Physiotherapy and sports clinics test and train single joints by letting the patient push against a shaft that keeps a set speed, whatever the effort. They need an isokinetic dynamometer station: a powered measuring head and a patient chair. One therapist must be able to set it alone, without tools, for legs and arms, on either side of the body.

The buyer supplies rehabilitation equipment to clinics. It adds its own control cart and limb levers, and services the stations for years, so worn pieces must be replaceable on site. This is a premium product: measurement and safety come before price. We expect to make 300 a year.

The station stands on clinic floors, may not be bolted down, and is wiped with disinfectant. IEC 60601-1 applies. The cart supplies 170 V DC (10 A lasting, 50 A peak), 24 V, 11 A, and low-power 24 V and 15 V. The levers' hubs have an involute spline of module 1 with 34 teeth, 21 mm long, and are held by an M12 knob. Legs give the peak torque, on levers of 360 to 450 mm that hang or lie level. Arms give up to 200 N m, on levers from 200 mm.

| Target or limit | Value |
|---|---|
| Torque at the shaft | 680 N m peak, 134 N m lasting |
| Shaft speed | up to 500°/s |
| Shaft rotation | at least 300° |
| Patient; limb with lever | 160 kg; 25 kg |
| Head: sideways, height | at least 850 mm, 300 mm |
| Head: turn, tilt | ±150°, level to upright |
| Chair: travel, lift, turn | at least 800 mm, 280 mm, full circle |
| Backrest: depth, recline | at least 130 mm, 50° |
| Base on the floor | at most 1,850 x 1,500 mm |
| Mass without cart | at most 190 kg |

## Design

## Where the patient's push goes

A leg's 680 N m on a 360 mm lever is 680 / 0.36 = 1.9 kN at the shin. The patient braces against the chair, so this force must return from chair to head. With the shaft at its highest, 1,268 mm above the floor, and the lever hanging, it acts 800 mm above the head's rails: 1.5 kN m.

The second case is a reclined patient. I take the whole 1,570 N to fall 375 mm behind the recline pivot: 590 N m there. With the back fully rearward, that is 741 mm from the seat's swivel axis, or 1.16 kN m.

A 25 kg limb and lever at 0.45 m need 110 N m, within the lasting torque.

## Four choices that set the layout

| Question | Chosen | Alternative | Why it loses |
|---|---|---|---|
| Floor | one T-shaped base | two free stands | at a friction of 0.3, a stand needs 650 kg to resist 1.9 kN |
| Slide lock | toothed racks | friction clamp | two faces at 0.15 need 6.3 kN of squeeze, which a pedal must release |
| Drive | servo motor and reducer | direct-drive motor | at 40 kPa in the air gap, 680 N m needs a rotor 300 mm across and 120 long |
| Torque reading | gauged tube | motor current | a reducer of 85% efficiency hides about 100 N m of 680 |

## A base that doesn't twist

The head slides along a crossbar and the chair along a stem. An open channel of this size has a torsion constant of about 28,000 mm⁴. A 3 mm plate under it raises that to about 10 million, hand windows not counted. Both beams are therefore closed, ribbed boxes, 305 mm wide. Four M10 tie rods and two dowels join them, with two bolts from above.

With the seat turned sideways and fully reclined, the patient's weight falls 741 mm beside the stem's middle. With the chair fully out, feet on the stem alone would leave 525 mm of that outside them, or 0.8 kN m. A 50 x 60 mm tube is therefore welded across the stem's far end as a cross foot, with feet 614 mm to either side, like the crossbar's: 741 − 614 = 127 mm remains, or 0.2 kN m. With 2.7 kN on one foot, the patient's weight and half the station's, the tube sees 67 MPa; welding leaves the aluminium about 100.

Each carriage runs on two 25 mm rods, 200 mm apart. The head's 1.5 kN m lifts one side with 7.5 kN, or 3.8 kN for each of two open ball bushings. The 2.6 kN m on the chair, worked out below, can make that 6.5 kN. The bushings are rated at 6.7 kN, but carry less toward their open side. That may be half, 3.4 kN, so both carriages need profiled rails, whose blocks hold equally well upward; their seats must be flatter.

A pedal lifts the rack from the carriage's teeth. The pitch is 10 mm; one tooth alone, 4.95 x 16 mm, would see 24 MPa of shear. The racks' boxes reach up to the covers, so a patient who steps on a cover is carried every 430 mm.

## Moving the head by hand

A 130 mm square post slides in a 154 mm column, helped by a 600 N gas spring. A dog-point handle locks it every 12 mm. At the top the guide pads lie only 103 mm apart. The worst case is an arm overhead: 200 / 0.2 = 1 kN, 908 mm above the lower pad, gives 908 / 103 = 8.8 kN, under 4 MPa on the acetal. Gussets in the column's corners carry that into its side walls.

Swivel and tilt each have the same kind of lock: a three-lobed steel shoe in V notches, every 15°. At a radius of about 55 mm, 680 N m is 12 kN. The steep inner flanks are relieved, since they would wedge.

## What each loaded axis needs and gets

| Axis | Need | Available |
|---|---|---|
| Shaft, peak | 680 N m | motor 24 x 35 x 0.85 = 714; reducer 825 |
| Shaft, lasting | 134 N m | motor 4.5 x 35 x 0.85 = 134; reducer 420 |
| Shaft speed | 500°/s | 2,917 rpm at the motor, rated at 3,000 |
| Seat lift | 4 kN, estimated with guide friction | 5 kN, self-locking |
| Seat swivel | 1.16 kN m of tilting from weight alone; the push can add to it: 1.9 x 0.74 = 1.4 with the shin 0.74 m ahead of the axis, 2.6 in all | 3.5 kN m, steel slewing ring with crossed rollers; a light aluminium one of its size takes 1.5 |

## Measuring only torque

A steel tube, 50 mm outside and 42 inside, drives the lever's shaft. Its shear stress at 680 N m is 680,000 x 25 / 308,000 = 55 MPa, enough strain for 0.69 mV/V from a full bridge. The tube floats in the reducer's spline, so two tapered roller bearings locate the shaft and take the lever's bending.

The shaft's 31 mm neck sees 116 MPa from torsion (16T/πd³). Bending comes on top and reverses, hence fillets of 4 and 2.5 mm. A steel block stops the shaft just beyond its 330° range. The gauges' ribbon is coiled, so it needs no slip rings.

## Lifting the chair from a low pedestal

There is room for tubes about 365 mm long. Two of them would overlap by only 35 mm after a 330 mm stroke, so I nest three. A crosshead on the actuator's first stage holds the middle tube at half stroke, which leaves at least 118 mm between pads at each joint. The pedestal leans 15° toward the head.

At 2.6 kN m, the slewing ring's twelve M6 screws take up to 4 x 2,600 / (12 x 0.18) = 4.8 kN each. The six M8 screws of the seat take 14 kN, so they are of grade 12.9.

A sprung lever swings into one of 24 slots to lock the seat. The back slides on acetal glides, moved by a handwheel and a self-locking Tr16x4 screw, and reclines in five notches. Dowels, not screw friction, locate its hinge plates.

## Materials and processes for 300 a year

Extrusion dies, casting patterns and forming moulds can be carried at this volume. Die-casting and injection tools for large pieces can't.

| Pieces | Material | Process and what it asks |
|---|---|---|
| Beams, cross foot, carriage blocks, column, lift tubes | aluminium 6061-T6 | extruded, sawn; constant section, critical seats milled |
| Bellies, ribs, sleeves, yoke covers | aluminium 5052-H32 | laser-cut, some bent |
| Yoke, end plates | aluminium A356 | sand-cast; draft, cores, milling stock on the yoke |
| Post, hub, racks, locks | steel S355 | sawn, turned, milled; plated |
| Sensing tube, lever shaft | 42CrMo4 | turned, hobbed |
| Back frame, neck | steel S235, the back's cross box S355 | cut, sawn, welded |
| Pads, glides | acetal | laser-cut or turned |
| Head shells | ABS | vacuum-formed; draft and wide radii |
| Cushions | plywood, foam, coated fabric | moulded foam, sewn covers |

Bought: motor, reducer, bearings, rails, gas spring, lift actuator, slewing ring, lead screw, knobs, switches and buckles.

## Cables through the joints

Power and data cables enter the column's foot, rise in a coil inside the post, and pass through the hollow hub and one hollow trunnion. A dowel stops the swivel at 170° either way to protect them. The stop on the head and the hand-held stop are in series and cut both drive and lift. Earth leads link head, yoke, post and column.

## Assembly and service

1. Weld the beams, with the cross foot on the stem, mill the rail seats, fit racks, pedals and rails, and draw the T together.
2. Slide on carriages and covers; fit the end plates.
3. Add pedestal, seat frame, back and upholstery.
4. Add column, post and yoke, then the complete drive on its trunnions; close the shells.

Guide pads have peelable shims. The head's shells come off once the tilt knob and six screws are out and the fan is unplugged, and the foot switches lift off with their lid.

## Check against the brief

| Target | Verdict |
|---|---|
| 680 N m peak | not met yet: the drive gives 714 only if the reducer reaches 85% and the motor 24 N m on the cart's 50 A, which their makers must confirm; uplift can overload the bushings, and the neck's fatigue life is unproven |
| 134 N m lasting | to be tested: there is no margin, so a reducer below 85% calls for a stronger motor; air in the head should warm by 27 K |
| 500°/s | to be tested under torque; the motor then turns at 2,917 of its 3,000 rpm |
| Shaft rotation | met, 330° |
| 160 kg patient | not met yet: the slewing ring holds weight and push together, but the lift's guides are unproven under them; lift force and tipping are to be tested |
| 25 kg limb | to be tested with the lasting torque; it needs 110 N m, and power to hold it |
| Head sideways, height | met, 944 mm, and 336 mm between the end locks |
| Head turn, tilt | met, locks to ±165°; −15 to 90° |
| Chair travel, lift, turn | met, 892 mm, 319 mm and 360°; the inner travel needs the head slid aside |
| Backrest depth, recline | met, 150 mm and 60°; recline may need the head aside |
| Base | met, at most 1,672 x 1,320 mm, with the chair's foot fully out |
| 190 kg | missed: about 223 kg, estimated |
| IEC 60601-1, disinfectant | to be tested, once the standard's safety factors for patient supports are worked out |
| Worn pieces replaceable on site | to be tested; pieces reamed together must be changed as pairs |
| One therapist, no tools, either side | to be tested: pedals, knobs, levers, switches and a handwheel do it all, but the gas spring must be matched to the heavier head |
| Levers' hubs | module, teeth, length and M12 thread agree; the buyer must confirm the flank angle, drawn at 20° |
| Cart's 24 V, 11 A | the lift is rated at all of it; its starting current is to be measured |
| Price | not costed |

The mass is the price of closed beams, a cross foot, a steel post and strong locks. Will the buyer accept more than 223 kg, as the rails, brake and longer yoke add to it? There is no holding brake: after a stop the motor only brakes electrically, so a raised limb can sink. The motor needs a spring-applied brake of 2 x 110 / 35 = 6.3 N m that can be released by hand; it lengthens the head, which clears the yoke by only 12 mm when upright, so the yoke's arms must be longer too. The shaft can't face exactly backward from its middle setting. With the seat turned sideways and fully reclined, the patient's weight can still fall 127 mm outside the feet. With the chair fully out and facing the head, it falls 741 − 237 = 504 mm beyond the stem's end feet, or 0.8 kN m. Only the station's own weight then holds it down.

The profiled rails, the brake and the longer yoke aren't in the model that follows. Before its release:

1. Draw the rails, brake and yoke. Over a rail block 30 mm high, the carriage's arm under the cover's edge would keep only 8 of its 30 mm, so the carriages need a new section.
2. Work out the neck's fatigue life, the lift's guides under the ring's 2.6 kN m (2.6 / 0.118 = 22 kN on a pad), and tipping at every seat angle, also over the stem's end; if the station's weight isn't enough there, the end feet must move outward.
3. Add up the mass again and get the buyer's answer, also on whether the cart's low-power 24 V can release the brake.

design.py (build123d, millimetres) builds the pieces and their assembly, and ends with product, the parts list, where each made piece names the folder of its shop programs. Its other words: bodies: what moves as one, the first standing still; joins: how the copies of a body hold; joints: a tree, each at 0 in the pose drawn; stops: copies that meet at the end of a range; couples: gears, screws, belts and cables; followers: pushed along until they touch; springs: their two ends; cables: drawn only; order: each copy with the way it comes from, and how far; show: about six seconds of the product at work; slings: cloth or cord fast to two bodies; carries: the load of its use; yearly: how many are made in a year; spec: the ratings, loads, sizes and flows of such a product; drives: what moves each axis; tools: tool points with their payload; unit: two parts of one bought reducer or screw; tolerances: datums, sizes and fits that matter, by piece. Part 1 of 6:

FILE: design.py
"""Isokinetic dynamometer: a T base, a power head on a column, and a positioning chair."""
import functools
from math import acos, atan, atan2, copysign, cos, degrees, hypot, pi, radians, sin, tan

from build123d import *


# ---- Base. A beam's x runs along it, y across it, z up from its lower edge.
FOOT_H = 5
BEAM_L, BEAM_W, BEAM_T, DECK = 1248, 305, 6, 76
IN_W, IN_H = BEAM_W - 2 * BEAM_T, DECK - BEAM_T
FLOOR, RAIL_SEAT = 75, (70, 146.5)  # the deck lies lower between the two seats of the rails, which are milled after welding
TIE_T, BELLY_T, BELLY_WINDOW, RIB_BESIDE = 20, 3, 140, 14  # a beam is a closed box, which carries the head's torque back to the chair
END_SCREW_Y, END_SCREW_Z = 104, 32
END_T, END_H, END_KNEE, END_TOP, END_WALL = 36, 139, 48, 10, 5
FOOT_Y = 125
JOINT_T, LEDGE_W, LEDGE_H, LEDGE_L, LEDGE_BOLT_Y = 10, 25, 16, 28, 120
JOINT_BOLTS, JOINT_DOWELS = [(s * 80, z) for s in (-1, 1) for z in (17, 52)], [(s * 115, 24) for s in (-1, 1)]
JOINT_TUBE_D, JOINT_TUBE_T = 20, 4
STEM_X = BEAM_W / 2 + JOINT_T + BEAM_L / 2
SPREAD_W, SPREAD_H, SPREAD_T, SPREAD_END = 50, 60, 6, 40  # the cross foot at the stem's far end, for a patient who reclines sideways
SPREAD_X, SPREAD_FOOT = BEAM_L / 2 - TIE_T - SPREAD_W / 2 - 1, (BEAM_L - TIE_T) / 2
ROD_D, ROD_Y, ROD_Z, RAIL_FOOT, RAIL_TAP = 25, 100, 102, 21, 17  # 25 mm shaft on a low support rail, 26 to its centre, screwed from below
CROSS_RAIL_L, STEM_RAIL_L, STEM_RAIL_X = 1200, 1148, 26
RAIL_SCREWS, RAIL_KEY_HOLE = [200 * k - 500 for k in range(6)], 18
BLOCK_T, BLOCK_W, BLOCK_H, BLOCK_SCREW_Y, BLOCK_SUNK = 20, 290, 59, 110, 36.5
CROSS_BLOCKS, STEM_BLOCKS = (-612, 612), (-560, 612)
COVER_W, COVER_T, COVER_SCREW_Y = 290, 3, 65
BEAD_W, BEAD_H, BEAD_T, BEAD_R = 25, 17, 1.5, 5  # the hollow edges of a cover, on which the patient steps up
COVER_Z = DECK + BLOCK_H
STEM_COVER = (-571, BEAM_L / 2)
SCALE_W, SCALE_T, TICK_W, TICK_DEPTH = 262, 1, 1.2, 0.3
SCALE_PITCH, SCALE_Y = 25, 118

# ---- Rack locks
RACK, RACK_PITCH, RACK_GAP, RACK_DEPTH, RACK_MESH = 16, 10, 5.05, 7.5, 7  # square flanks, which no load can lift out
RACK_ROOF, LONG_RACK_H, SHORT_RACK_H = 2.3, 18, 20  # the teeth end in roofs, which draw the carriage into the nearest gap
LONG_GAPS, SHORT_GAPS = 105, 7
LONG_RACK_Y, SHORT_RACK_Y, SHORT_RACK_SCREW = -58, -61, 20
STATIONS = (-430, 0, 430)
BOX_W, BOX_L, BOX_H, BOX_T = 35, 92, 60, 3
ARM_W, ARM_Y, ARM_Z, ARM_TAIL, ARM_SPRING_Y, ARM_POCKET = 28, 38, 110, 8, -30, 10
ARM_SHIM = (BOX_W - 2 * BOX_T - ARM_W) / 2 - 0.03  # beside the middle arm of a rack; the outer arms float
THRUST_LUG, THRUST_LUG_T = [(0, 0), (50, 0), (50, 6), (20, 26), (20, 48, 4), (0, 48)], 15  # backs each wall of the middle box where the shim bears: 1.9 kN at 680 N m
RACK_SPRING = dict(wire=1.5, outer=12, active_coils=7, free_length=32, fitted_length=24)
PIN_D, PIN_FOOT, PIN_FOOT_H, PIN_BOSS, PIN_BOSS_D = 12, 16, 4, 11.5, 24
LEVER_W, LEVER_H, LEVER_Y, LEVER_Z, LEVER_IN, LEVER_OUT = 18, 18, 50, 46, 49, 165
WINDOW_W, WINDOW_H = 34, 25.7
CLEVIS_W, CLEVIS_H, CLEVIS_L, CLIP_T = 25, 45, 30, 0.7
PEDAL_T, PEDAL_LIP, PEDAL_DROP, PEDAL_L, PEDAL_SLOPE, PEDAL_TAPER, TREAD_T = 4, 20, 5, 77, 4, 15, 2
SMALL_PEDAL, WIDE_PEDAL = 120, 262
PEDAL_TRAVEL, PIN_LIFT, RACK_LIFT = 4.1, 3.5, 6.1

# ---- Carriages
CAR_L, CAR_W, CAR_T, CAR_LOW, CAR_Z = 260, 419, 15, 84, 144
CAR_TOP = CAR_Z + CAR_T
CAR_SIDE, CAR_NECK, CAR_END_HOLE = 52, 114, (174, 118)
CAR_HOUSING, CAR_CROWN, CAR_ROOT_R, CAR_MOUTH, SHELF_Y, SHELF_T = (70, 125), 133, 6, 26, 52, 6
CAR_SCREWS, CAR_SCREW_Y, CAR_ROWS, CAR_TAP = (-93, -31, 31, 93), 184, 20, 11  # two rows of M8, a pair in each pocket
CAR_POCKET, CAR_WINDOW, CAR_EDGE = (54, 36, 49), (156, 190), 4  # pockets and window
LINEAR_D, LINEAR_L, LINEAR_ROUGH = 40, 58, 39.4  # open ball bushing 25 x 40 x 58
HEAD_AT, CHAIR_AT = -22, 280
FLANGE_L, FLANGE_W, FLANGE_T, BOLT_ALONG, BOLT_ACROSS = 222, 260, 20, 96, 113
FLANGE_TOP = CAR_TOP + FLANGE_T

# ---- Column, post and swivel
COLUMN_W, COLUMN_IN, COLUMN_TOP = 154, 144.2, 674
TUBE_GUSSET = 10  # across each inside corner of the column and of the lift's middle and outer tubes, beside the ends of the pads
POST_W, POST_T, POST_LOW, POST_TOP = 130, 3, 234, 726
POST_NOTCH = (80, 20)  # at its lowest the post stands over the cables
PAD_W, WIDE_PAD_W, PAD_H, PAD_T, PAD_SCREW, PAD_SUNK = 122, 146, 22, 6, 38, 1.2
PAD_PLAY = 0.02  # a side; the laminated shim behind each pad is 2 thick and is peeled to the tubes' measured sizes, so it takes up 0.9 either way
SHIM_T = (COLUMN_IN - POST_W) / 2 - PAD_T - PAD_PLAY
PAD_STACK = PAD_T + SHIM_T
COLUMN_PAD_Z, POST_PAD_Z = 658, 247  # lower pads
LOCK_LEG, LOCK_T, LOCK_Z, LOCK_Y = 60, 15, 596, -56
HEIGHT_PITCH, HEIGHT_HOLES, DOG_D, DOG_L = 12, range(-24, 5), 8, 6
HEIGHT = (COLUMN_TOP - POST_TOP, -HEIGHT_HOLES[0] * HEIGHT_PITCH)
POST_STOP_Z = COLUMN_PAD_Z - PAD_H / 2 - HEIGHT[1] - 8.5 / 2  # the head of an M5 screw
GLAND_Z, GLAND_YS = 194, (-2, 24)
GAS_X, GAS_D, GAS_L = 40, 28, 420
HUB_PLATE, HUB_PLATE_T, RING_T = 175, 14, 3
RIM_TICK, INDEX_MARK = (1.5, 0.5, 7), (3, 1.2, 8)  # width, depth, length: the swivel is read on the hub's rim, at a mark on the yoke
INDEX_D, INDEX_TOP, INDEX_Z, INDEX_HOLES = 116, 762, 754, 24
NOTCH_APEX, NOTCH_FLANK, NOTCH_R, LOBE_R = 47, 22.5, 3.1, 3.4  # V notches in the rims of swivel hub and index disc
SHOE_W, SHOE_T, SHOE_END, SHOE_STROKE, SHOE_DOWEL, SHOE_POCKET, SHOE_PLAY = 40, 15, 105, 7.5, 75, 13, 0.25
LOBE_RELIEF = 0.5  # on the inner flanks of the side lobes, which are steep enough to wedge
SHOE_SPRING = dict(wire=1, outer=10, active_coils=6, free_length=30, fitted_length=18)
SWIVEL_STUD, TILT_STUD, SWIVEL_TAP = 120, 80, 140
JOURNAL_D, HUB_BORE, SWIVEL_SEAT, SWIVEL_NUT_Z, HUB_TOP = 60, 40, 66, 778, 787
SWIVEL_STOP_R, SWIVEL = 40, 170
YOKE_LOW, YOKE_BASE, YOKE_D, YOKE_OUT, YOKE_IN = 743, 60, 136, 225, 185
YOKE_FOOT, YOKE_CORNER, GUSSET_X, GUSSET_H = 160, 35, 148, 29
ARM_TOP, ARM_R, YOKE_STOCK = 58, 46, 3
TILT_Z = 975
TILT_H = TILT_Z - YOKE_LOW
POCKET_X, POCKET_WALL, POCKET_LOW, YOKE_BOSSES = 199, 12, 40, (70, 140)
HOLLOW_X, HOLLOW_W, HOLLOW_H = (76, 146), 108, 32
RECESS_D, NUT_ROOM, WAY_W, WAY_DEPTH, WAY_END = 118, 96, 34, 18, -140
BUMPER_X, BUMPER_Y, LID_T, LID_SLOT = 70, 45, 1.5, (56, 12)
ARM_NICHE, NICHE_RISE, NICHE_Y = (16, 10), 38, -52  # in the shoulder of the right arm
WAY_Y, WAY_CLAMP_X, WAY_CLAMP_H = 8, -62, 13  # the two cables in the yoke, and their clamp
HEAD_STUD, YOKE_STUD_Z, POST_STUD, COLUMN_STUD = (-40, 112), 105, (-38, 305), (20, -44)  # earth studs
LUG_T, LUG_L, LOCK_WASHER_T, LEAD_CLIP_X = 0.8, 13, 0.5, -70

# ---- Head. The drive's z runs along the shaft toward the dial, y is up.
TRUNNION_D, TRUNNION_SEAT, TRUNNION_BORE, TRUNNION_HEX, TRUNNION_PCD, TILT_SEAT = 40, 50, 26, 41, 68, 46
SIDE_X, SIDE_T, FRAME_T, SIDE_H, SIDE_W, SIDE_SCREWS, SIDE_DOWELS = 125, 15, 20, 77, 100, (-34, 0, 34), (-62, 17)
DISC_T, TILT_STOP_R, TILT_STOP_AT, TRUNNION_DOWELS = 12, 48, 225, (30, 150, 210, 330)
DISC_X = SIDE_X + SIDE_T + 2
HEX_PLAY = 0.05  # a side, off the trunnion's flats
SPACER_FIT = 2  # the tilt spacer sets the end play: it is faced to the measured head and yoke, by up to this either way, and the hexagon ends that far from the bush
TILT, STEP, LOCK_ANGLE, TILT_KNOB_R = (-15, 90), 15, 33, SHOE_END + TILT_STUD
TILT_BLOCK, TILT_BLOCK_W, TILT_BLOCK_T, BLOCK_DOWEL, BLOCK_SCREW, BLOCK_EDGE = (60, 134), 80, 20, 72, 95, 30
CLIP = (-35, 45, 12)  # on the side plate: the cord
BULKHEAD_Z, BULKHEAD_H, BULKHEAD_TOP, BRACKET_T, PILOT_D = -45, 105, 143, 5, 80
MOTOR_D, MOTOR_L, MOTOR_PCD, REDUCER_L, REDUCER_PCD, RATIO = 170, 62, 190, 60, 152, 35
REDUCER_Z = BULKHEAD_Z + FRAME_T
HOUSING_Z = REDUCER_Z + REDUCER_L
OUTPUT_FACE, TUBE_Z = HOUSING_Z + 5, 16
TUBE_D, TUBE_BORE, TUBE_L, DRIVE_FLANGE, DRIVE_FLANGE_T, DRIVE_PCD = 50, 42, 70, 104, 12, 74
COUPLING_TEETH, COUPLING_L, FLOAT = 36, 22, 2  # the tube floats in the reducer's splined output, so the cones alone locate the shaft
SHAFT_Z = TUBE_Z + TUBE_L
GEAR_MODULE, TUBE_TEETH, GEAR_TEETH, GEAR_Z, GEAR_HUB, GEAR_T = 1.5, 68, 42, 68, 10, 6
GEAR_Y = GEAR_MODULE * (TUBE_TEETH + GEAR_TEETH) / 2
SENSOR_FLAT, BRACKET_Z, BRACKET_LEG, BRACKET_W, BRACKET_WALL, BRACKET_SCREW = 66, 91, 30, 40, 4, (16, 114)
RIBBON_Z, RIBBON_TURNS, GRIP_D, SPOOL_L, SPOOL_BORE, SPOOL_R, SPOOL_PCD = 55, 3.5, 6, 27, 58, 37, 66  # the gauges' ribbon, coiled like a clock spring
BARREL_D, BARREL_IN, BARREL_L, BOSS_D, HOUSING_L, HOUSING_STEP = 138, 124, 73, 100, 142, 85
CONE_D, CUP_D, CONE_W, CONES_Z, NUT_END = 40, 68, 19, (110, 137), 166  # tapered roller bearings 32008
SHAFT_L, SHAFT_FLANGE, SHAFT_NECK, OUTPUT = 124, 20, 31, 165
NECK_FILLETS, NECK_OVERRUN = (4, 2.5), 1.5  # the shaft's neck takes the lever's torque and bending; its outer fillet runs out in the spline's teeth
SPLINE_MODULE, SPLINE_TEETH, SPLINE_L = 1, 34, 29  # for the limb levers, whose hubs take 21 of it: 47 MPa on the flanks at 680 N m
SHAFT_END = SPLINE_MODULE * (SPLINE_TEETH + 2)
STOP_Z, STOP_LUG, STOP_W, STOP_T, STOP_HEAD, STOP_SCREW_Y = SHAFT_Z + SHAFT_FLANGE / 2, 12, 14, 15, 77, 15  # the hard stop, 2 degrees beyond the range
DIAL_D, DIAL_T, DIAL_PCD, DIAL_TICKS, BEZEL_D, BEZEL_H = 160, 3, 84, 36, 184, 3
PANEL_T, PANEL_GAP, PANEL_LAP, PANEL_SCREW, PANEL_SCREW_Z = 3, 1, 8, 35, 100  # the button panel is screwed to the housing and to the shell bracket
DIAL_Z = HOUSING_Z + HOUSING_L + PANEL_T
POINTER_Z, POINTER_T, POINTER_HUB, COLLAR_D = DIAL_Z + DIAL_T + 1, 5, 46, 42  # a lever is drawn home on pointer, collar and the shaft's shoulder
SHELL_T, SHELL_W, SHELL_TOP, SHELL_LOW, SHELL_FRONT, SHELL_REAR, SHELL_BLEND, SEAM = 3, 342, 165, -125, 105, 147, 8, 0.3
NOSE_W, NOSE_Z, NOSE_TOP, NOSE_LOW, NOSE_KNEE, BUMP_Z, SHELL_DRAFT, NOSE_DRAFT = 300, 187, 163, -137, 106, 158, 2, 10
PANEL_W, PANEL_H, PANEL_UP, BUTTONS, STOP_BUTTON, BUTTON_Y = 146, 46, 38, (-52, -24, 4), 45, -7
CUP_HOLE, CUP_FLANGE, CUP_DEPTH, FRONT_CUPS, REAR_CUPS, TOP_CUPS = 22, 27, 12, (69, -86), (72, 66), (67, 100)
FAN_W, FAN_T, FAN_HOLES, FAN_Z = 92, 25, 82.5, 105  # 92 mm fan; it draws air in under the nose, past gauges and board first and then the motor
VENT_W, VENT_PITCH, INLETS, OUTLETS, OUTLET_L, OUTLET_Z = 4, 7, 12, 21, 60, 45  # slots in the undersides of the shells
BOARD_L, BOARD_W, BOARD_T, BOARD_Y, BOARD_HOLES, BOARD_GAP = 120, 50, 1.6, 117, (55, 20), 8
SOCKETS = {"data": (-42, 0), "gauges": (-14, -14), "potentiometer": (10, -14), "panel": (-4, 14), "hand stop": (-26, 14), "tachometer": (44, 0),
           "protector": (30, 14), "fan": (30, -14)}

# ---- Pedestal. The lift's z runs up its lean.
LEAN, TURN_Z, STROKE = 15, 532, 330
LIFT_L = (TURN_Z - FLANGE_TOP) / cos(radians(LEAN))
TURN_X = -(TURN_Z - FLANGE_TOP) * tan(radians(LEAN))
INNER_T, NEST_L, MIDDLE_GAP, SLEEVE_GAP = 5, 362, 3, 8
OUTER_W, OUTER_IN, RIB_W = 177, 168.2, 20
LIFT_BASE_T, LIFT_BOLT, CORD_HOLE, CORD_HOLE_D, CORD_DEPTH = 15, 44, (20, -42), 14, 12
SPINDLE_X, SPINDLE_END, ACTUATOR_BOLT, ACTUATOR_LOW, ACTUATOR_TOP, SEAT_FACE = -18, 28, 8, 16, 375, 9  # the lift's actuator, and the metal under its screws
CROSSHEAD_Z, CROSSHEAD_L, CROSSHEAD_W, CROSSHEAD_T, CROSSHEAD_LEAD, CROSSHEAD_SCREW = 330, 142, 40, 12, 1, 23
SLEEVE_W, SLEEVE_T, SLEEVE_R, SLEEVE_LAP, SLEEVE_SCREWS = 200, 1.5, 22, 14, (24, 144, 264)
SWITCH_PLATE, SWITCH_T, SWITCH_X, SWITCH_Y, SWITCH_D = (103, 204, 190), 5, 158, 48, 80
SWITCH_BOX, SWITCH_BOX_H, BOX_SCREWS, LIFT_GLAND_X, RELAY_AT = (FLANGE_L / 2, 203, 116), 15, (120, 168), 190, (143, 21)  # a pocket in the foot plate's tongue, under the switch plate
TABLE_R, TABLE_T, DETENT_D, DETENT_R = 151, 15, 12, 145
SLEW_H, SLEW_OUT_PCD, SLEW_IN_PCD = 24, 180, 124

# ---- Seat. Its x starts at the swivel axis.
SEAT_RAIL_X, SEAT_RAIL_L, SEAT_RAIL_W, SEAT_RAIL_H, SEAT_Y, SEAT_Z, SEAT_LIP = 63, 408, 50, 70, 210, 572, 25
SEAT_MID = SEAT_Z + SEAT_RAIL_H / 2
SEAT_IN = SEAT_Y - SEAT_RAIL_W
BUCKLE_X, LIP_SCREW_X, LIP_SCREW_Y = 168, 176, 148
BUCKLE_W, BUCKLE_L, BUCKLE_H, BUCKLE_BED, BUCKLE_CHEEK, BUCKLE_BAR, KNUCKLE_D = 62, 70, 12, 7, 2.5, 16, 6
SWIVEL_EYE, EYE_FLOOR, EYE_NECK, EYE_FLANGE, EYE_TOP = 21, 4, (20, 4.4), 28, 6.5  # a buckle hangs loose on a shouldered bush, which an M8 clamps to the frame
SEAT_PLATE, SEAT_PLATE_T, CHEEK = (-100, 180), 12, (45, 25, 22)
BAR_W, BAR_H, BAR_T = 30, 60, 3
GLIDE_D, GLIDE_T, GLIDE_STEM, GLIDE_XS, SLIDE_PLAY = 26, 1.5, 10, (312, 474), 0.15  # the glides are faced to the rail's measured hollow; only one slider has them at its sides
RAIL_HOLLOW = (BAR_W + 2 * (GLIDE_T + SLIDE_PLAY), BAR_H + 2 * (GLIDE_T + SLIDE_PLAY))
SLIDER_X, SLIDER_L, HINGE_BOLTS, HINGE_BOLT_Z = -331, 490, (36, 69, 121), 13
HINGE_DOWELS, HINGE_DOWEL_D = (14, 100), 12
DEPTH_TICKS, DEPTH_TICK = range(145, 296, 25), (30, 1.5)
UPRIGHT_X, UPRIGHT_W, UPRIGHT_D, UPRIGHT_T, UPRIGHT_Z, UPRIGHT_L, UPRIGHT_BOSSES, BOSS_L = 17, 30, 40, 3, 497, 225, (51, 213), 12
DETENT_Z, DETENT_SPRING_Z, DETENT_SWING = 622, 598, 11
DETENT_PATH, DETENT_BEND = [(0, 10), (0, -108), (59, -177), (59, -232)], 24
DETENT_SPRING = dict(wire=1.3, outer=12, active_coils=8, free_length=62, fitted_length=56)
LEAD, NUT_X, NUT_L, DEPTH = 4, -98, 35, (-105, 45)  # Tr16x4
WHEEL_D, WHEEL_HUB, WHEEL_BORE, WHEEL_PIN, CRANK_BORE, CRANK_SEAT = 96, 11, 10, 16, 14, 18
CRANK_FLANGE, CRANK_FLANGE_T, CRANK_WASHER_T, CRANK_NUT_L = 34, 3, 2, 7  # the patient's push, up to 1.9 kN, goes from the flange into a ring nut, tight on the end of the screw's journal
CRANK_PLAY = 0.6  # end play: the stock bar, the washer, the flange and the journal stray by 0.57 at worst
CRANK_NUT_Z = -CRANK_WASHER_T - BAR_W - CRANK_FLANGE_T - CRANK_PLAY
HINGE_Y, HINGE_T = 200, 8
HINGE_PLATE = [(-365, 563, 16), (-197, 563, 18), (-185, 596, 14), (-241, 715, 30), (-244, 866, 32), (-360, 866, 14), (-365, 800, 60)]
PIVOT, LATCH, CLAMP, SIDE_BUCKLE, SPARE_THREAD = (-261, 794), (-351, 704), (-289, 814), (-306, 744), (-248, 706)

# ---- Back. Its origin is the recline pivot.
RECLINE, BACK_LEAN, BOARD_N = 60, 14, 13
SECTOR_R, SECTOR_T, SECTOR_Y, SECTOR_NOTCH, NOTCH_AT, SLOT_R = 95, 6, 190.75, 8, 3, 81
LATCH_SWING, LATCH_SPRING_X, HANDLE_Y = 7, 48, 161
LATCH_SPRING = dict(wire=1.1, outer=10, active_coils=8, free_length=42, fitted_length=32)
HANDLE_PATH, HANDLE_D, HANDLE_BEND = [(6.7, -6.05), (163, -146), (304, -164)], 14, 30
PIVOT_D, LATCH_D, LATCH_TUBE, LATCH_WALL = 16, 12, 18, 2.5
BACK_BOX_D, BACK_BOX_H, BACK_BOX_V, BACK_T, BACK_SCREW_Y = 80, 70, 21, 2, 140
SPINE_W, SPINE_KNEE, SPINE_FRONT_KNEE, MAST_LEAN, MAST_L = 75, (-153, 202), (-86, 210), 5, 230
SPINE_SUNK = 0.8  # the spine stands on the front and rear walls of the box and is welded all round; its rear strip reaches down to the box's round corner
ANCHOR_V, ANCHOR_L, ANCHOR_W, ANCHOR_T, STRAP_Y = 357, 83, 240, 3, 80
EYE_T, EYE_W, EYE_SLOT, EYE_BAR, EYE_SCREW, SHOULDER_EYE_V = 4, 68, 6, 9, 16, 382  # the slotted anchors of the straps
LOOP_LAP, LOOP_JOG = (20, 66), (10, 20, 6)  # a loop goes round an anchor's bar and is sewn to both faces of its strap; one leg's jog: start, angle, radius
GUIDE_D, GUIDE_LOW, MAST_KNOB = 30, 75, 192
NECK_W, NECK_D, NECK_T, NECK_LOW, NECK_TOP, NECK_RISE = 70, 25, 1.5, 15, 410, 130  # at the top, 85 stay in the guide
REST_N, REST_V, REST_PLATE, REST_SCREW_Y = 69, 497, (14, 122, 170), 68

# ---- Upholstery. Rows: along the cushion, half width, height, depth of the dish.
PLY_T, VINYL_T, WEB_W, WEB_T, STRAP_PAD_W, STRAP_PAD_T = 12, 1, 50, 2, 72, 10
SEAT_ROWS = [(-175, 180, 34, 4), (-168, 191, 52, 9), (-150, 198, 65, 13), (-90, 204, 82, 18), (0, 204, 102, 21), (100, 204, 120, 22),
             (200, 204, 132, 21), (255, 204, 134, 18), (290, 203, 128, 13), (308, 199, 116, 8), (315, 193, 101, 4)]
SEAT_NOSE = (252, 56)  # where the underside starts to rise, and at what angle
SEAT_SEAM, SEAM_GAP = 170, 4  # the thigh strap's slot is an open seam between two front panels
BACK_ROWS = [(-25, 168, 45, 6), (-15, 180, 72, 15), (10, 186, 90, 23), (60, 187, 101, 28), (120, 187, 103, 28), (190, 184, 96, 25),
             (265, 168, 82, 18), (330, 143, 64, 9), (400, 127, 55, 5), (435, 122, 50, 4), (450, 116, 41, 3), (456, 110, 28, 2)]
REST_ROWS = [(0, 106, 34, 1), (5, 114, 55, 1), (20, 119, 75, 2), (45, 120, 85, 2), (80, 120, 86, 2), (112, 120, 77, 2), (132, 116, 60, 2), (140, 111, 44, 1), (143, 106, 30, 1)]
SEAT_SCREWS = [(SEAT_RAIL_X + a * LIP_SCREW_X, b * LIP_SCREW_Y) for a in (-1, 1) for b in (-1, 1)]
THIGH_SCREW, THIGH_EYE, THIGH_SLOT = (SEAT_PLATE[1] + BAR_W / 2, 42), (198.2, 658), (198, 25, 72)  # the thigh strap is anchored on the front bar; it rises through a slot, and goes to either front buckle
WEB_Y, STRAP_R, TIP_R = SEAT_Y + BUCKLE_BED + WEB_T / 2, 29, 18
LAP_L, LAP_LEAN, LAP_TOP, LAP_TAIL = 1200, 5, 120, 390  # over and under the buckles
THIGH_L, THIGH_SKEW, THIGH_TOP, THIGH_LOW = 810, 3.7, 779.5, 762
SHOULDER_L, SHOULDER_OVER, SHOULDER_SLOPE = 1420, 13, 26.5  # each crosses the chest to the far buckle, and one lies over the other
# Each plane that it lies in: a point, the normal, and the radius onto it.
SHOULDER_WAY = [((470, -STRAP_Y, 0), (10, -3, 0), 12), ((466, 0, 54), (1, 0, 6), 12), ((-5, 170, 81), (-6, -1, 15), 31), ((0, 233, 70), (-5, 13, -2), 9)]
PIPING_D, NECK_BUMPER, NECK_BUMPER_Z = 4, (30, 28, 8), 300

UP, DOWN, PX, NX, PY, NY = (0, 0, 1), (0, 0, -1), (1, 0, 0), (-1, 0, 0), (0, 1, 0), (0, -1, 0)
ABOVE, BELOW = (Align.CENTER, Align.CENTER, Align.MIN), (Align.CENTER, Align.CENTER, Align.MAX)
CUT, KEEP = Mode.SUBTRACT, Mode.INTERSECT
BOTH, QUARTERS = (-1, 1), (0, 90, 180, 270)
PITCH = {2: 0.4, 3: 0.5, 4: 0.7, 5: 0.8, 6: 1, 8: 1.25, 10: 1.5, 12: 1.75}
DRILLED = []  # the hole table: every hole feature notes itself here


# =========================================================================== features
def polar(r, angle):
    return r * cos(radians(angle)), r * sin(radians(angle))


def ring_of(count, pcd, z, start=0):
    return [(*polar(pcd / 2, start + 360 * k / count), z) for k in range(count)]


def corners(x, y, z):
    return [(a * x, b * y, z) for a in BOTH for b in BOTH]


def outline(points):
    """A sketch through corners (x, y), or (x, y, radius) where one is rounded."""
    with BuildSketch() as s:
        flat = [p[:2] for p in points]
        turn = sum(a[0] * b[1] - a[1] * b[0] for a, b in zip(flat, flat[1:] + flat[:1]))
        Polygon(*(flat if turn > 0 else flat[::-1]), align=None)
        for x, y, r in (p for p in points if len(p) > 2):
            fillet(s.vertices().sort_by_distance((x, y, 0))[0], r)
    return s.sketch


def band(path, t, r):
    """The section of a strip t thick along a centre line, bent with inside radius r."""
    with BuildSketch() as s:
        with BuildLine():
            FilletPolyline(*path, radius=r + t / 2)
        trace(line_width=t)
    return s.sketch


def box_section(w, h, wall, r):
    with BuildSketch() as s:
        RectangleRounded(w, h, r)
        if r > wall:
            RectangleRounded(w - 2 * wall, h - 2 * wall, r - wall, mode=CUT)
        else:
            Rectangle(w - 2 * wall, h - 2 * wall, mode=CUT)
    return s.sketch


def arc_slot(r, start, sweep, width):
    with BuildSketch() as s:
        with BuildLine(mode=Mode.PRIVATE):
            arc = CenterArc((0, 0), r, start, sweep)
        SlotArc(arc, width)
    return s.sketch


def gear_section(teeth, module, backlash=0.1, socket=False):
    """Involute teeth, 20 degrees, one tooth on +x; a socket for such teeth clears their tips and roots."""
    pitch, clear = module * teeth / 2, socket * module / 4
    base, tip, root = pitch * cos(radians(20)), pitch + module + clear, pitch - 1.25 * module + clear
    involute = lambda r: tan(acos(min(base / r, 1))) - acos(min(base / r, 1))
    half = lambda r: degrees((pi * module / 2 - backlash) / (2 * pitch) + involute(pitch) - involute(r))
    with BuildSketch() as s:
        with BuildLine():
            for k in range(teeth):
                a = 360 * k / teeth
                for side in BOTH:
                    ThreePointArc(*[polar(r, a + side * half(r)) for r in (root, pitch, tip)])
                Line(polar(tip, a - half(tip)), polar(tip, a + half(tip)))
                Line(polar(root, a + half(root)), polar(root, a + 360 / teeth - half(root)))
        make_face()
    return s.sketch


def broken(profile, c=0.5, beyond=0):
    """A turned profile (r, z), counter-clockwise, with its sharp edges beyond a radius chamfered."""
    out = []
    for before, p, after in zip(profile[-1:] + profile[:-1], profile, profile[1:] + profile[:1]):
        u, v = Vector(p) - Vector(before), Vector(after) - Vector(p)
        if p[0] > beyond and u.normalized().cross(v.normalized()).Z > 0.99 and min(u.length, v.length) > 2 * c:
            out += [tuple(Vector(p) - u.normalized() * c)[:2], tuple(Vector(p) + v.normalized() * c)[:2]]
        else:
            out.append(p)
    return out


def turned(profile, mode=Mode.ADD):
    revolve(Plane.XZ * outline(profile), Axis.Z, mode=mode)


def slab(x0, x1, y0, y1, z0, z1, mode=Mode.ADD):
    with Locations(((x0 + x1) / 2, (y0 + y1) / 2, (z0 + z1) / 2)):
        Box(abs(x1 - x0), abs(y1 - y0), abs(z1 - z0), mode=mode)


def rounds(points, along, d, length, mode=Mode.ADD):
    with Locations(*[Plane(p, z_dir=along) for p in points]):
        Cylinder(d / 2, length, align=ABOVE, mode=mode)


def holes(points, out, d, depth, kind="drill", **more):
    """Holes that start at the points, on a face that looks toward out."""
    DRILLED.extend(dict(at=tuple(p), out=tuple(out), d=d, depth=depth, kind=kind, **more) for p in points)
    rounds(points, -Vector(out), d, depth, CUT)


def tapped(points, out, d, depth, blind=False, pitch=None, floor=None):
    """A blind hole is drilled three pitches deeper than its thread, or ends in a flat floor that far beyond it."""
    pitch = pitch or PITCH[d]
    holes(points, out, d, depth, "tap", pitch=pitch, blind=blind, floor=floor)
    if blind:
        rounds(points, -Vector(out), d - pitch, depth + (floor or 3 * pitch), CUT)


def dowelled(points, out, d, depth, **more):
    """Dowel holes that are drilled and reamed through two pieces at once, after these are screwed together."""
    holes(points, out, d, depth, "press", together=True, **more)


def counterbored(points, out, d, depth, head, sunk):
    holes(points, out, d, depth)
    holes(points, out, head, sunk, "flat")


def countersunk(points, out, d, depth, head):
    holes(points, out, d, depth, sink=head)
    with Locations(*[Plane(p, z_dir=out) for p in points]):
        Cone(d / 2, head / 2, (head - d) / 2, align=BELOW, mode=CUT)


def ticks(marks, z):
    """Engraved lines, each (x, y, length, angle), in a face at z."""
    for length in {m[2] for m in marks}:
        with Locations(*[Location((x, y, z), (0, 0, a)) for x, y, n, a in marks if n == length]):
            Box(length, TICK_W, TICK_DEPTH, align=BELOW, mode=CUT)


def bent_rod(path, d, r):
    with BuildLine(Plane.XZ) as line:
        FilletPolyline(*path, radius=r)
    rod = Wire(line.line.edges())
    with BuildSketch(Plane(rod @ 0, z_dir=rod % 0)) as end:
        Circle(d / 2)
    sweep(end.sketch, rod)


def coil(spring):
    with BuildPart() as p:
        Cylinder(spring["outer"] / 2, spring["fitted_length"], align=ABOVE)
        Cylinder(spring["outer"] / 2 - spring["wire"], spring["fitted_length"], align=ABOVE, mode=CUT)
    return p.part


# =========================================================================== base
PEDAL_PATH = [(0, PEDAL_LIP + PEDAL_DROP), (0, 0), polar(PEDAL_L, -PEDAL_SLOPE)]


def rail_points(rail_x, z):
    return [(rail_x + x, s * ROD_Y, z) for s in BOTH for x in RAIL_SCREWS]


def beam_profile(stock=0):
    """With stock on the seats of the rails, it is the extrusion."""
    near, far = RAIL_SEAT
    seat = [(far, DECK), (far, DECK + stock), (near, DECK + stock)] if stock else [(near, DECK)]
    half = [(IN_W / 2, IN_H, 3), (IN_W / 2, 0), (BEAM_W / 2, 0), (BEAM_W / 2, DECK, 5.5), *seat, (near, FLOOR)]
    return outline(half + [(-y, *rest) for y, *rest in half[::-1]])


def pedal_window(x):
    """In x and z; its sill takes the foot's force at the end of the stroke."""
    top = LEVER_Z + LEVER_H / 2
    return outline([(x + s * WINDOW_W / 2, z, 3.1) for s, z in ((-1, top - WINDOW_H), (1, top - WINDOW_H), (1, top), (-1, top))])


CROSS_PEDALS, STEM_PEDALS = [(STATIONS[0], 1), (STATIONS[2], 1)], [(0, 1), (0, -1)]  # station and side


def beam(pedals, rail_x, blocks, carriage_x, ledge_holes=False):
    """The channel that carries rails and racks."""
    with BuildPart() as p:
        extrude(Plane.YZ * beam_profile(), BEAM_L / 2, both=True)
        for x, side in pedals:
            extrude(Plane.XZ.offset(-side * BEAM_W / 2) * pedal_window(x), BEAM_T, dir=(0, -side, 0), mode=CUT)
        holes([(carriage_x + s * SHORT_RACK_SCREW, SHORT_RACK_Y, FLOOR) for s in BOTH], UP, 12, FLOOR - IN_H)  # for the key
        holes([(x, 0, FLOOR) for x in sorted({x for x, _ in pedals})], UP, PIN_D + 1, FLOOR - IN_H)
        holes(rail_points(rail_x, DECK), UP, 9, BEAM_T)
        tapped([(x, s * BLOCK_SCREW_Y, DECK) for x in blocks for s in BOTH], UP, 6, BEAM_T)
        if ledge_holes:
            holes([((LEDGE_W - BEAM_L) / 2, s * LEDGE_BOLT_Y, DECK) for s in BOTH], UP, 9, BEAM_T)
        else:
            for s in BOTH:  # the joint's bolts go right through
                holes([(x, s * BEAM_W / 2, z) for x, z in JOINT_BOLTS], (0, s, 0), 11, BEAM_T)
    return p.part


def make_crossbar():
    return beam(CROSS_PEDALS, 0, CROSS_BLOCKS, HEAD_AT)


def make_stem():
    near, far = SPREAD_X - SPREAD_W / 2 - 0.5, SPREAD_X + SPREAD_W / 2 + 0.5
    channel = beam(STEM_PEDALS, STEM_RAIL_X, STEM_BLOCKS, CHAIR_AT, True)
    notch = outline([(near, -1), (far, -1), (far, SPREAD_H, 3.1), (near, SPREAD_H, 3.1)])
    with BuildPart() as p:
        add(channel)
        extrude(Plane.XZ * notch, BEAM_W, both=True, mode=CUT)  # for the cross foot
    return p.part


def make_cross_foot():
    with BuildPart() as p:
        extrude(Plane.XZ * box_section(SPREAD_W, SPREAD_H, SPREAD_T, 4), SPREAD_FOOT - SPREAD_END / 2, both=True)
    return p.part


def make_cross_foot_end():  # closes the tube and takes a foot; y is up, z outward
    with BuildPart() as p:
        with BuildSketch(), Locations((0, SPREAD_H / 2)):
            RectangleRounded(SPREAD_W, SPREAD_H, 4)
        extrude(amount=SPREAD_END)
        fillet(p.faces().sort_by(Axis.Z)[-1].edges(), 3)
        tapped([(0, 0, SPREAD_END / 2)], NY, 10, 23, blind=True)
    return p.part


def belly(windows, rail_x, keys=()):
    """The plate that closes a beam, with windows for the hand and holes for the key."""
    with BuildPart() as p:
        with BuildSketch():
            Rectangle(BEAM_L - 2 * TIE_T, IN_W)
            with Locations(*[(x, 0) for x in windows]):
                RectangleRounded(BELLY_WINDOW, BELLY_WINDOW, 20, mode=CUT)
        extrude(amount=BELLY_T)
        holes(rail_points(rail_x, BELLY_T), UP, RAIL_KEY_HOLE, BELLY_T)
        if keys:
            holes([(x, SHORT_RACK_Y, BELLY_T) for x in keys], UP, 12, BELLY_T)
    return p.part


def make_crossbar_belly():
    return belly(STATIONS, 0)


def make_stem_belly():
    plate = belly([0], STEM_RAIL_X, [CHAIR_AT + s * SHORT_RACK_SCREW for s in BOTH])
    with BuildPart() as p:
        add(plate)
        slab(SPREAD_X - SPREAD_W / 2 - 1, BEAM_L, -IN_W, IN_W, -1, BELLY_T + 1, CUT)  # the cross foot closes the rest
    return p.part


def make_rib():
    with BuildPart() as p:
        extrude(outline([(-IN_W / 2, BELLY_T), (IN_W / 2, BELLY_T), (IN_W / 2, IN_H, 4), (-IN_W / 2, IN_H, 4)]), BELLY_T)
        holes([(0, IN_H / 2, BELLY_T)], UP, 20, BELLY_T)  # vent
    return p.part


def tie_outline(notch_y, notch_z):
    """The plate in a beam's end; its upper corners are cut away for what is screwed to the deck there."""
    half = [(IN_W / 2, 0), (IN_W / 2, notch_z), (notch_y, notch_z, 3), (notch_y, IN_H)]
    with BuildSketch() as s:
        add(outline(half + [(-x, *rest) for x, *rest in half[::-1]]))
        with Locations((0, IN_H / 2)):
            RectangleRounded(120, 28, 13, mode=CUT)
    return s.sketch


def make_tie():
    with BuildPart() as p:
        extrude(tie_outline(BLOCK_SCREW_Y - 10, 56), TIE_T)
        tapped([(s * END_SCREW_Y, END_SCREW_Z, 0) for s in BOTH], DOWN, 10, TIE_T)
        tapped([(s * FOOT_Y, 0, TIE_T / 2) for s in BOTH], NY, 10, 23, blind=True)
    return p.part


def make_joint_tie():
    with BuildPart() as p:
        extrude(tie_outline(LEDGE_BOLT_Y - 20, 48), TIE_T)
        tapped([(y, z, 0) for y, z in JOINT_BOLTS], DOWN, 10, TIE_T)
        holes([(y, z, 0) for y, z in JOINT_DOWELS], DOWN, 10, TIE_T, "press")
    return p.part


def make_joint_flange():
    with BuildPart() as p:
        slab(-BEAM_W / 2, BEAM_W / 2, 0, DECK, 0, JOINT_T)
        holes([(y, z, JOINT_T) for y, z in JOINT_BOLTS], UP, 11, JOINT_T)
        holes([(y, z, JOINT_T) for y, z in JOINT_DOWELS], UP, 10, JOINT_T, "press")
    return p.part


def make_joint_tube():  # keeps the crossbar's walls apart round a bolt
    with BuildPart() as p:
        Cylinder(JOINT_TUBE_D / 2, IN_W)
        Cylinder(JOINT_TUBE_D / 2 - JOINT_TUBE_T, IN_W, mode=CUT)
    return p.part


def make_ledge():
    with BuildPart() as p:
        Box(LEDGE_W, LEDGE_L, LEDGE_H, align=BELOW)
        tapped([(0, 0, 0)], UP, 8, LEDGE_H)
    return p.part


def end_wedge(inset):
    """The end plate's outside, or the room in it; x runs across the beam, y up, z outward."""
    slope = Vector(0, END_T - END_TOP, END_H - END_KNEE).normalized()
    with BuildPart() as p:
        with BuildSketch():
            with Locations((0, END_H / 2)):
                RectangleRounded(BEAM_W - 2 * inset, END_H - 2 * inset, 4)
        extrude(amount=END_T - inset, taper=1.5)
        split(bisect_by=Plane(Vector(0, END_KNEE, END_T) - slope * inset, z_dir=slope), keep=Keep.BOTTOM)
        top = p.faces().filter_by(lambda f: f.normal_at().Z > 0.9)
        fillet([e for f in top for e in f.edges() if sum(e.is_same(o) for g in top for o in g.edges()) == 1], 3)
    return p.part


def end_casting():
    with BuildPart() as p:
        add(end_wedge(0))
        add(end_wedge(END_WALL), mode=CUT)
        with Locations(*[(s * END_SCREW_Y, END_SCREW_Z, 0) for s in BOTH]):
            Cone(12, 14, END_T - END_WALL + 1, align=ABOVE)
        fillet(p.edges().filter_by(GeomType.CIRCLE).filter_by(lambda e: e.radius > 13 and abs(e.center().Z - END_T + END_WALL) < 0.1), 2)
    return p.part


def make_end_plate():
    with BuildPart() as p:
        add(end_casting())
        counterbored([(s * END_SCREW_Y, END_SCREW_Z, END_T) for s in BOTH], UP, 11, END_T, 18, 12)
    return p.part


BLOCK_SHOULDER = BEAM_W / 2 - BEAD_W - 0.5  # beyond it a block carries the cover's beads


def make_cover_block():
    with BuildPart() as p:
        Box(BLOCK_T, BLOCK_W, BLOCK_H, align=ABOVE)
        for s in BOTH:
            slab(-BLOCK_T, BLOCK_T, s * BLOCK_SHOULDER, s * BLOCK_W, BLOCK_H - BEAD_H, BLOCK_H, CUT)
        counterbored([(0, s * BLOCK_SCREW_Y, BLOCK_H) for s in BOTH], UP, 6.6, BLOCK_H, 13, BLOCK_SUNK)
        tapped([(0, s * COVER_SCREW_Y, BLOCK_H) for s in BOTH], UP, 5, 15, blind=True)
    return p.part


def cover(x0, x1, blocks):
    with BuildPart() as p:
        slab(x0, x1, -COVER_W / 2, COVER_W / 2, 0, COVER_T)
        holes([(x, s * COVER_SCREW_Y, COVER_T) for x in blocks for s in BOTH], UP, 5.5, COVER_T)
    return p.part


def make_crossbar_cover():
    return cover(-BEAM_L / 2, BEAM_L / 2, CROSS_BLOCKS)


def make_stem_cover():
    return cover(*STEM_COVER, STEM_BLOCKS)


def bead_profile():
    """x outward from the beam's side, y up from the cover's underside; the cover is bonded into its rebate."""
    rebate = (COVER_W - BEAM_W) / 2
    with BuildSketch() as s:
        add(outline([(-BEAD_W, -BEAD_H, 1), (0, -BEAD_H, 1), (0, COVER_T, BEAD_R), (rebate, COVER_T), (rebate, 0), (-BEAD_W, 0, 0.5)]))
        with Locations((-BEAD_W / 2, -BEAD_H / 2)):
            RectangleRounded(BEAD_W - 2 * BEAD_T, BEAD_H - 2 * BEAD_T, 1, mode=CUT)
    return s.sketch


def bead(length):
    section = bead_profile()
    with BuildPart() as p:
        extrude(Plane.YZ * section, length / 2, both=True)
    return p.part


def make_crossbar_bead():
    return bead(BEAM_L)


def make_stem_bead():
    return bead(STEM_COVER[1] - STEM_COVER[0])


CROSS_TICKS = [(SCALE_PITCH * k, SCALE_Y - (6 if k % 2 else 10), 12 if k % 2 else 20, 90) for k in range(-24, 15)]
STEM_TICKS = [(SCALE_PITCH * k, (6 if k % 2 else 10) - SCALE_Y, 12 if k % 2 else 20, 90) for k in range(-16, 24)]


def scale_panel(x0, x1, blocks, marks):
    with BuildPart() as p:
        slab(x0, x1, -SCALE_W / 2, SCALE_W / 2, 0, SCALE_T)
        holes([(x, s * COVER_SCREW_Y, SCALE_T) for x in blocks for s in BOTH], UP, 5.5, SCALE_T)
        ticks(marks, SCALE_T)
    return p.part


def make_crossbar_scale():
    return scale_panel(-BEAM_L / 2, BEAM_L / 2, CROSS_BLOCKS, CROSS_TICKS)


def make_stem_scale():
    return scale_panel(*STEM_COVER, STEM_BLOCKS, STEM_TICKS)


def rack_bar(gaps, high):
    """Teeth toward +z, the middle of their mesh on z = 0, a gap in the middle."""
    half, tip, mouth = (gaps * RACK_PITCH + RACK_PITCH - RACK_GAP) / 2, RACK_MESH / 2, RACK_GAP / 2 + RACK_ROOF
    slab(-half, half, -RACK / 2, RACK / 2, tip - high, tip)
    with Locations((0, 0, tip)), GridLocations(RACK_PITCH, 0, gaps, 1):
        Box(RACK_GAP, RACK, RACK_DEPTH, align=BELOW, mode=CUT)
    roof = Plane.XZ * outline([(-mouth, tip), (0, tip - mouth), (mouth, tip)])
    extrude([(place * roof).face() for place in GridLocations(RACK_PITCH, 0, gaps + 2, 1).local_locations], RACK, both=True, mode=CUT)


def make_long_rack():
    with BuildPart() as p:
        rack_bar(LONG_GAPS, LONG_RACK_H)
    return p.part


def make_short_rack():
    with BuildPart() as p:
        rack_bar(SHORT_GAPS, SHORT_RACK_H)
        tapped([(s * SHORT_RACK_SCREW, 0, RACK_MESH / 2 - SHORT_RACK_H) for s in BOTH], DOWN, 5, SHORT_RACK_H - RACK_DEPTH)
    return p.part


def make_rack_box():
    with BuildPart() as p:
        extrude(Plane.XZ * box_section(BOX_W, BOX_H, BOX_T, 3), BOX_L / 2, both=True)
        holes([(BOX_W / 2, ARM_Y, ARM_Z - FLOOR - BOX_H / 2)], PX, 8.2, BOX_W)
        holes([(0, 0, -BOX_H / 2)], DOWN, PIN_D + 1, BOX_T)
    return p.part


def make_thrust_lug():  # x starts at the box's wall, y at the beam's floor
    with BuildPart() as p:
        extrude(outline(THRUST_LUG), THRUST_LUG_T / 2, both=True)
        holes([(0, ARM_Z - FLOOR, 0)], NX, 8.2, THRUST_LUG[-2][0])
    return p.part


def make_rack_arm():
    with BuildPart() as p:
        slab(-ARM_W / 2, ARM_W / 2, LONG_RACK_Y + RACK / 2 - ARM_Y, ARM_TAIL, -RACK / 2, RACK / 2)
        holes([(ARM_W / 2, 0, 0)], PX, 8, ARM_W, "press")
        holes([(0, ARM_SPRING_Y - ARM_Y, RACK / 2)], UP, 14, ARM_POCKET, "flat")
    return p.part


def make_rack_spring():
    return coil(RACK_SPRING)


PIN_L = ARM_Z - RACK / 2 - LEVER_Z - LEVER_H / 2
LIFT_PIN = broken([(0, 0), (PIN_FOOT / 2, 0), (PIN_FOOT / 2, PIN_FOOT_H), (PIN_D / 2 - 0.05, PIN_FOOT_H), (PIN_D / 2 - 0.05, PIN_L), (0, PIN_L)], 0.6)
PIN_BUSH = broken([(PIN_FOOT / 2 + 0.5, 0), (PIN_BOSS_D / 2, 0), (PIN_BOSS_D / 2, PIN_BOSS), (PIN_D / 2 + 0.1, PIN_BOSS), (PIN_D / 2 + 0.1, PIN_FOOT_H), (PIN_FOOT / 2 + 0.5, PIN_FOOT_H)], 0.3)


def make_lift_pin():
    with BuildPart() as p:
        turned(LIFT_PIN)
    return p.part


def make_pin_boss():
    with BuildPart() as p:
        turned(PIN_BUSH)
    return p.part


def make_pedal_clevis():
    with BuildPart() as p:
        extrude(Plane.XZ * box_section(CLEVIS_W, CLEVIS_H, BOX_T, 3), CLEVIS_L / 2, both=True)
        holes([(CLEVIS_W / 2, 0, LEVER_Z - DECK + BEAM_T + CLEVIS_H / 2)], PX, 8.1, CLEVIS_W)
    return p.part


def make_pedal_lever():
    with BuildPart() as p:
        slab(-LEVER_W / 2, LEVER_W / 2, -LEVER_IN, LEVER_OUT, -LEVER_H / 2, LEVER_H / 2)
        holes([(LEVER_W / 2, 0, 0)], PX, 8, LEVER_W, "press")
    return p.part


def pedal(width):
    """A lip, and a tread that narrows toward its tip; the origin is where their centre lines meet."""
    w = width / 2
    with BuildPart() as p:
        extrude(Plane.YZ * band(PEDAL_PATH, PEDAL_T, PEDAL_T), w, both=True)
        plan = outline([(-w, 10), (PEDAL_TAPER - w, PEDAL_L, 6), (w - PEDAL_TAPER, PEDAL_L, 6), (w, 10), (w + 5, 10), (w + 5, PEDAL_L + 5), (-w - 5, PEDAL_L + 5), (-w - 5, 10)])
        extrude(Rot(-PEDAL_SLOPE, 0, 0) * plan, PEDAL_T, both=True, mode=CUT)
    return p.part


def tread_corners(width):
    w = width / 2 - 3
    return [(-w, 7, 2), (w, 7, 2), (w + 1 - PEDAL_TAPER, PEDAL_L - 2, 5), (PEDAL_TAPER - w - 1, PEDAL_L - 2, 5)]


def tread(width):
    with BuildPart() as p:
        extrude(outline(tread_corners(width)), TREAD_T)
    return p.part


def make_small_pedal():
    return pedal(SMALL_PEDAL)


def make_wide_pedal():
    return pedal(WIDE_PEDAL)


def make_small_tread():
    return tread(SMALL_PEDAL)


def make_wide_tread():
    return tread(WIDE_PEDAL)

# =========================================================================== carriages
CAR_SECTION = [(y - ROD_Y, z - ROD_Z, *r) for y, z, *r in [
    (ROD_Y + CAR_MOUTH / 2, CAR_LOW), (CAR_W / 2, CAR_LOW), (CAR_W / 2, CAR_Z), (CAR_W / 2 - CAR_SIDE, CAR_Z), (CAR_W / 2 - CAR_SIDE, CAR_NECK, CAR_ROOT_R),
    (CAR_HOUSING[1], CAR_NECK, CAR_ROOT_R), (CAR_HOUSING[1], CAR_CROWN), (CAR_HOUSING[0], CAR_CROWN, 15), (CAR_HOUSING[0], CAR_LOW + SHELF_T, 1),
    (SHELF_Y, CAR_LOW + SHELF_T), (SHELF_Y, CAR_LOW), (ROD_Y - CAR_MOUTH / 2, CAR_LOW), (ROD_Y - CAR_MOUTH / 2, ROD_Z), (ROD_Y + CAR_MOUTH / 2, ROD_Z)]]
BEARING_SCREWS = [(s * (CAR_L - LINEAR_L) / 2, CAR_HOUSING[0] - ROD_Y, 0) for s in BOTH]
BLOCK_BOLTS = [(x, CAR_SCREW_Y + s * CAR_ROWS / 2) for x in CAR_SCREWS for s in BOTH]


def carriage_profile():
    """The extrusion; its origin is the rod's axis."""
    with BuildSketch() as s:
        add(outline(CAR_SECTION))
        Circle(LINEAR_ROUGH / 2, mode=CUT)
    return s.sketch


def carriage_pockets():
    """The ribs between them carry the neck's moment up to the screws."""
    with BuildSketch() as s:
        with Locations(*[(x, CAR_SCREW_Y - ROD_Y) for x in CAR_SCREWS]):
            RectangleRounded(*CAR_POCKET[:2], 10.5)
    return s.sketch


def make_carriage_block():
    low, pockets = CAR_LOW - ROD_Z, carriage_pockets()
    with BuildPart() as p:
        extrude(Plane.YZ * carriage_profile(), CAR_L / 2, both=True)
        extrude(Plane.XY.offset(low) * pockets, CAR_POCKET[2], mode=CUT)
        for s in BOTH:
            holes([(s * CAR_L / 2, 0, 0)], (s, 0, 0), LINEAR_D, LINEAR_L, "bore")
            holes([(s * CAR_L / 2, CAR_END_HOLE[0] - ROD_Y, CAR_END_HOLE[1] - ROD_Z)], (s, 0, 0), 8, (CAR_L - CAR_POCKET[0]) / 2 - CAR_SCREWS[-1] + 3)
        tapped(BEARING_SCREWS, NY, 4, ROD_Y - CAR_HOUSING[0] - LINEAR_D / 2 + 0.5)
        holes([(x, y - ROD_Y, low + CAR_POCKET[2]) for x, y in BLOCK_BOLTS], DOWN, 9, CAR_Z - CAR_LOW - CAR_POCKET[2])
        holes([(s * SHORT_RACK_SCREW, -SHORT_RACK_Y - ROD_Y, low) for s in BOTH], DOWN, 5.5, SHELF_T)
    return p.part


COLUMN_BOLTS = [(a * BOLT_ALONG, b * BOLT_ACROSS) for a in (-1, 0, 1) for b in (-1, 0, 1) if a or b]
PEDESTAL_BOLTS = [(x, y) for x, y in COLUMN_BOLTS if y]


def make_carriage_plate():
    with BuildPart() as p:
        with BuildSketch():
            Rectangle(CAR_L, CAR_W)
            RectangleRounded(*CAR_WINDOW, 20, mode=CUT)
        extrude(amount=CAR_T)
        fillet(p.edges().filter_by(Axis.X).group_by(Axis.Z)[-1].sort_by(SortBy.LENGTH)[-2:], CAR_EDGE)
        tapped([(x, y, CAR_T) for x, y in COLUMN_BOLTS], UP, 10, CAR_T)
        tapped([(x, s * y, 0) for x, y in BLOCK_BOLTS for s in BOTH], DOWN, 8, CAR_TAP, blind=True, floor=2)
    return p.part


# =========================================================================== column
def make_column_flange():
    with BuildPart() as p:
        with BuildSketch():
            RectangleRounded(FLANGE_W, FLANGE_L, 3)
        extrude(amount=FLANGE_T)
        counterbored([(y, x, FLANGE_T) for x, y in COLUMN_BOLTS], UP, 11, FLANGE_T, 17, 12)
        counterbored([(GAS_X, 0, 0)], DOWN, 9, FLANGE_T, 15, 9)
        tapped([(*COLUMN_STUD, FLANGE_T)], UP, 4, 10, blind=True)
    return p.part


def pad_holes(width, z, angle):
    """The two screws of a guide pad, on the wall of a square tube that looks toward the angle."""
    out = Vector(polar(1, angle))
    return [tuple(out * width / 2 + Vector(polar(s * PAD_SCREW, angle + 90)) + Vector(0, 0, z)) for s in BOTH], tuple(out)


def tube_hollow(width):
    """The inside of a guide tube; its gussets carry the load of the pads round into the side walls."""
    with BuildSketch() as s:
        Rectangle(width, width)
        chamfer(s.vertices(), TUBE_GUSSET)
    return s.sketch


def column_profile():
    with BuildSketch() as s:
        RectangleRounded(COLUMN_W, COLUMN_W, 4)
        add(tube_hollow(COLUMN_IN), mode=CUT)
    return s.sketch
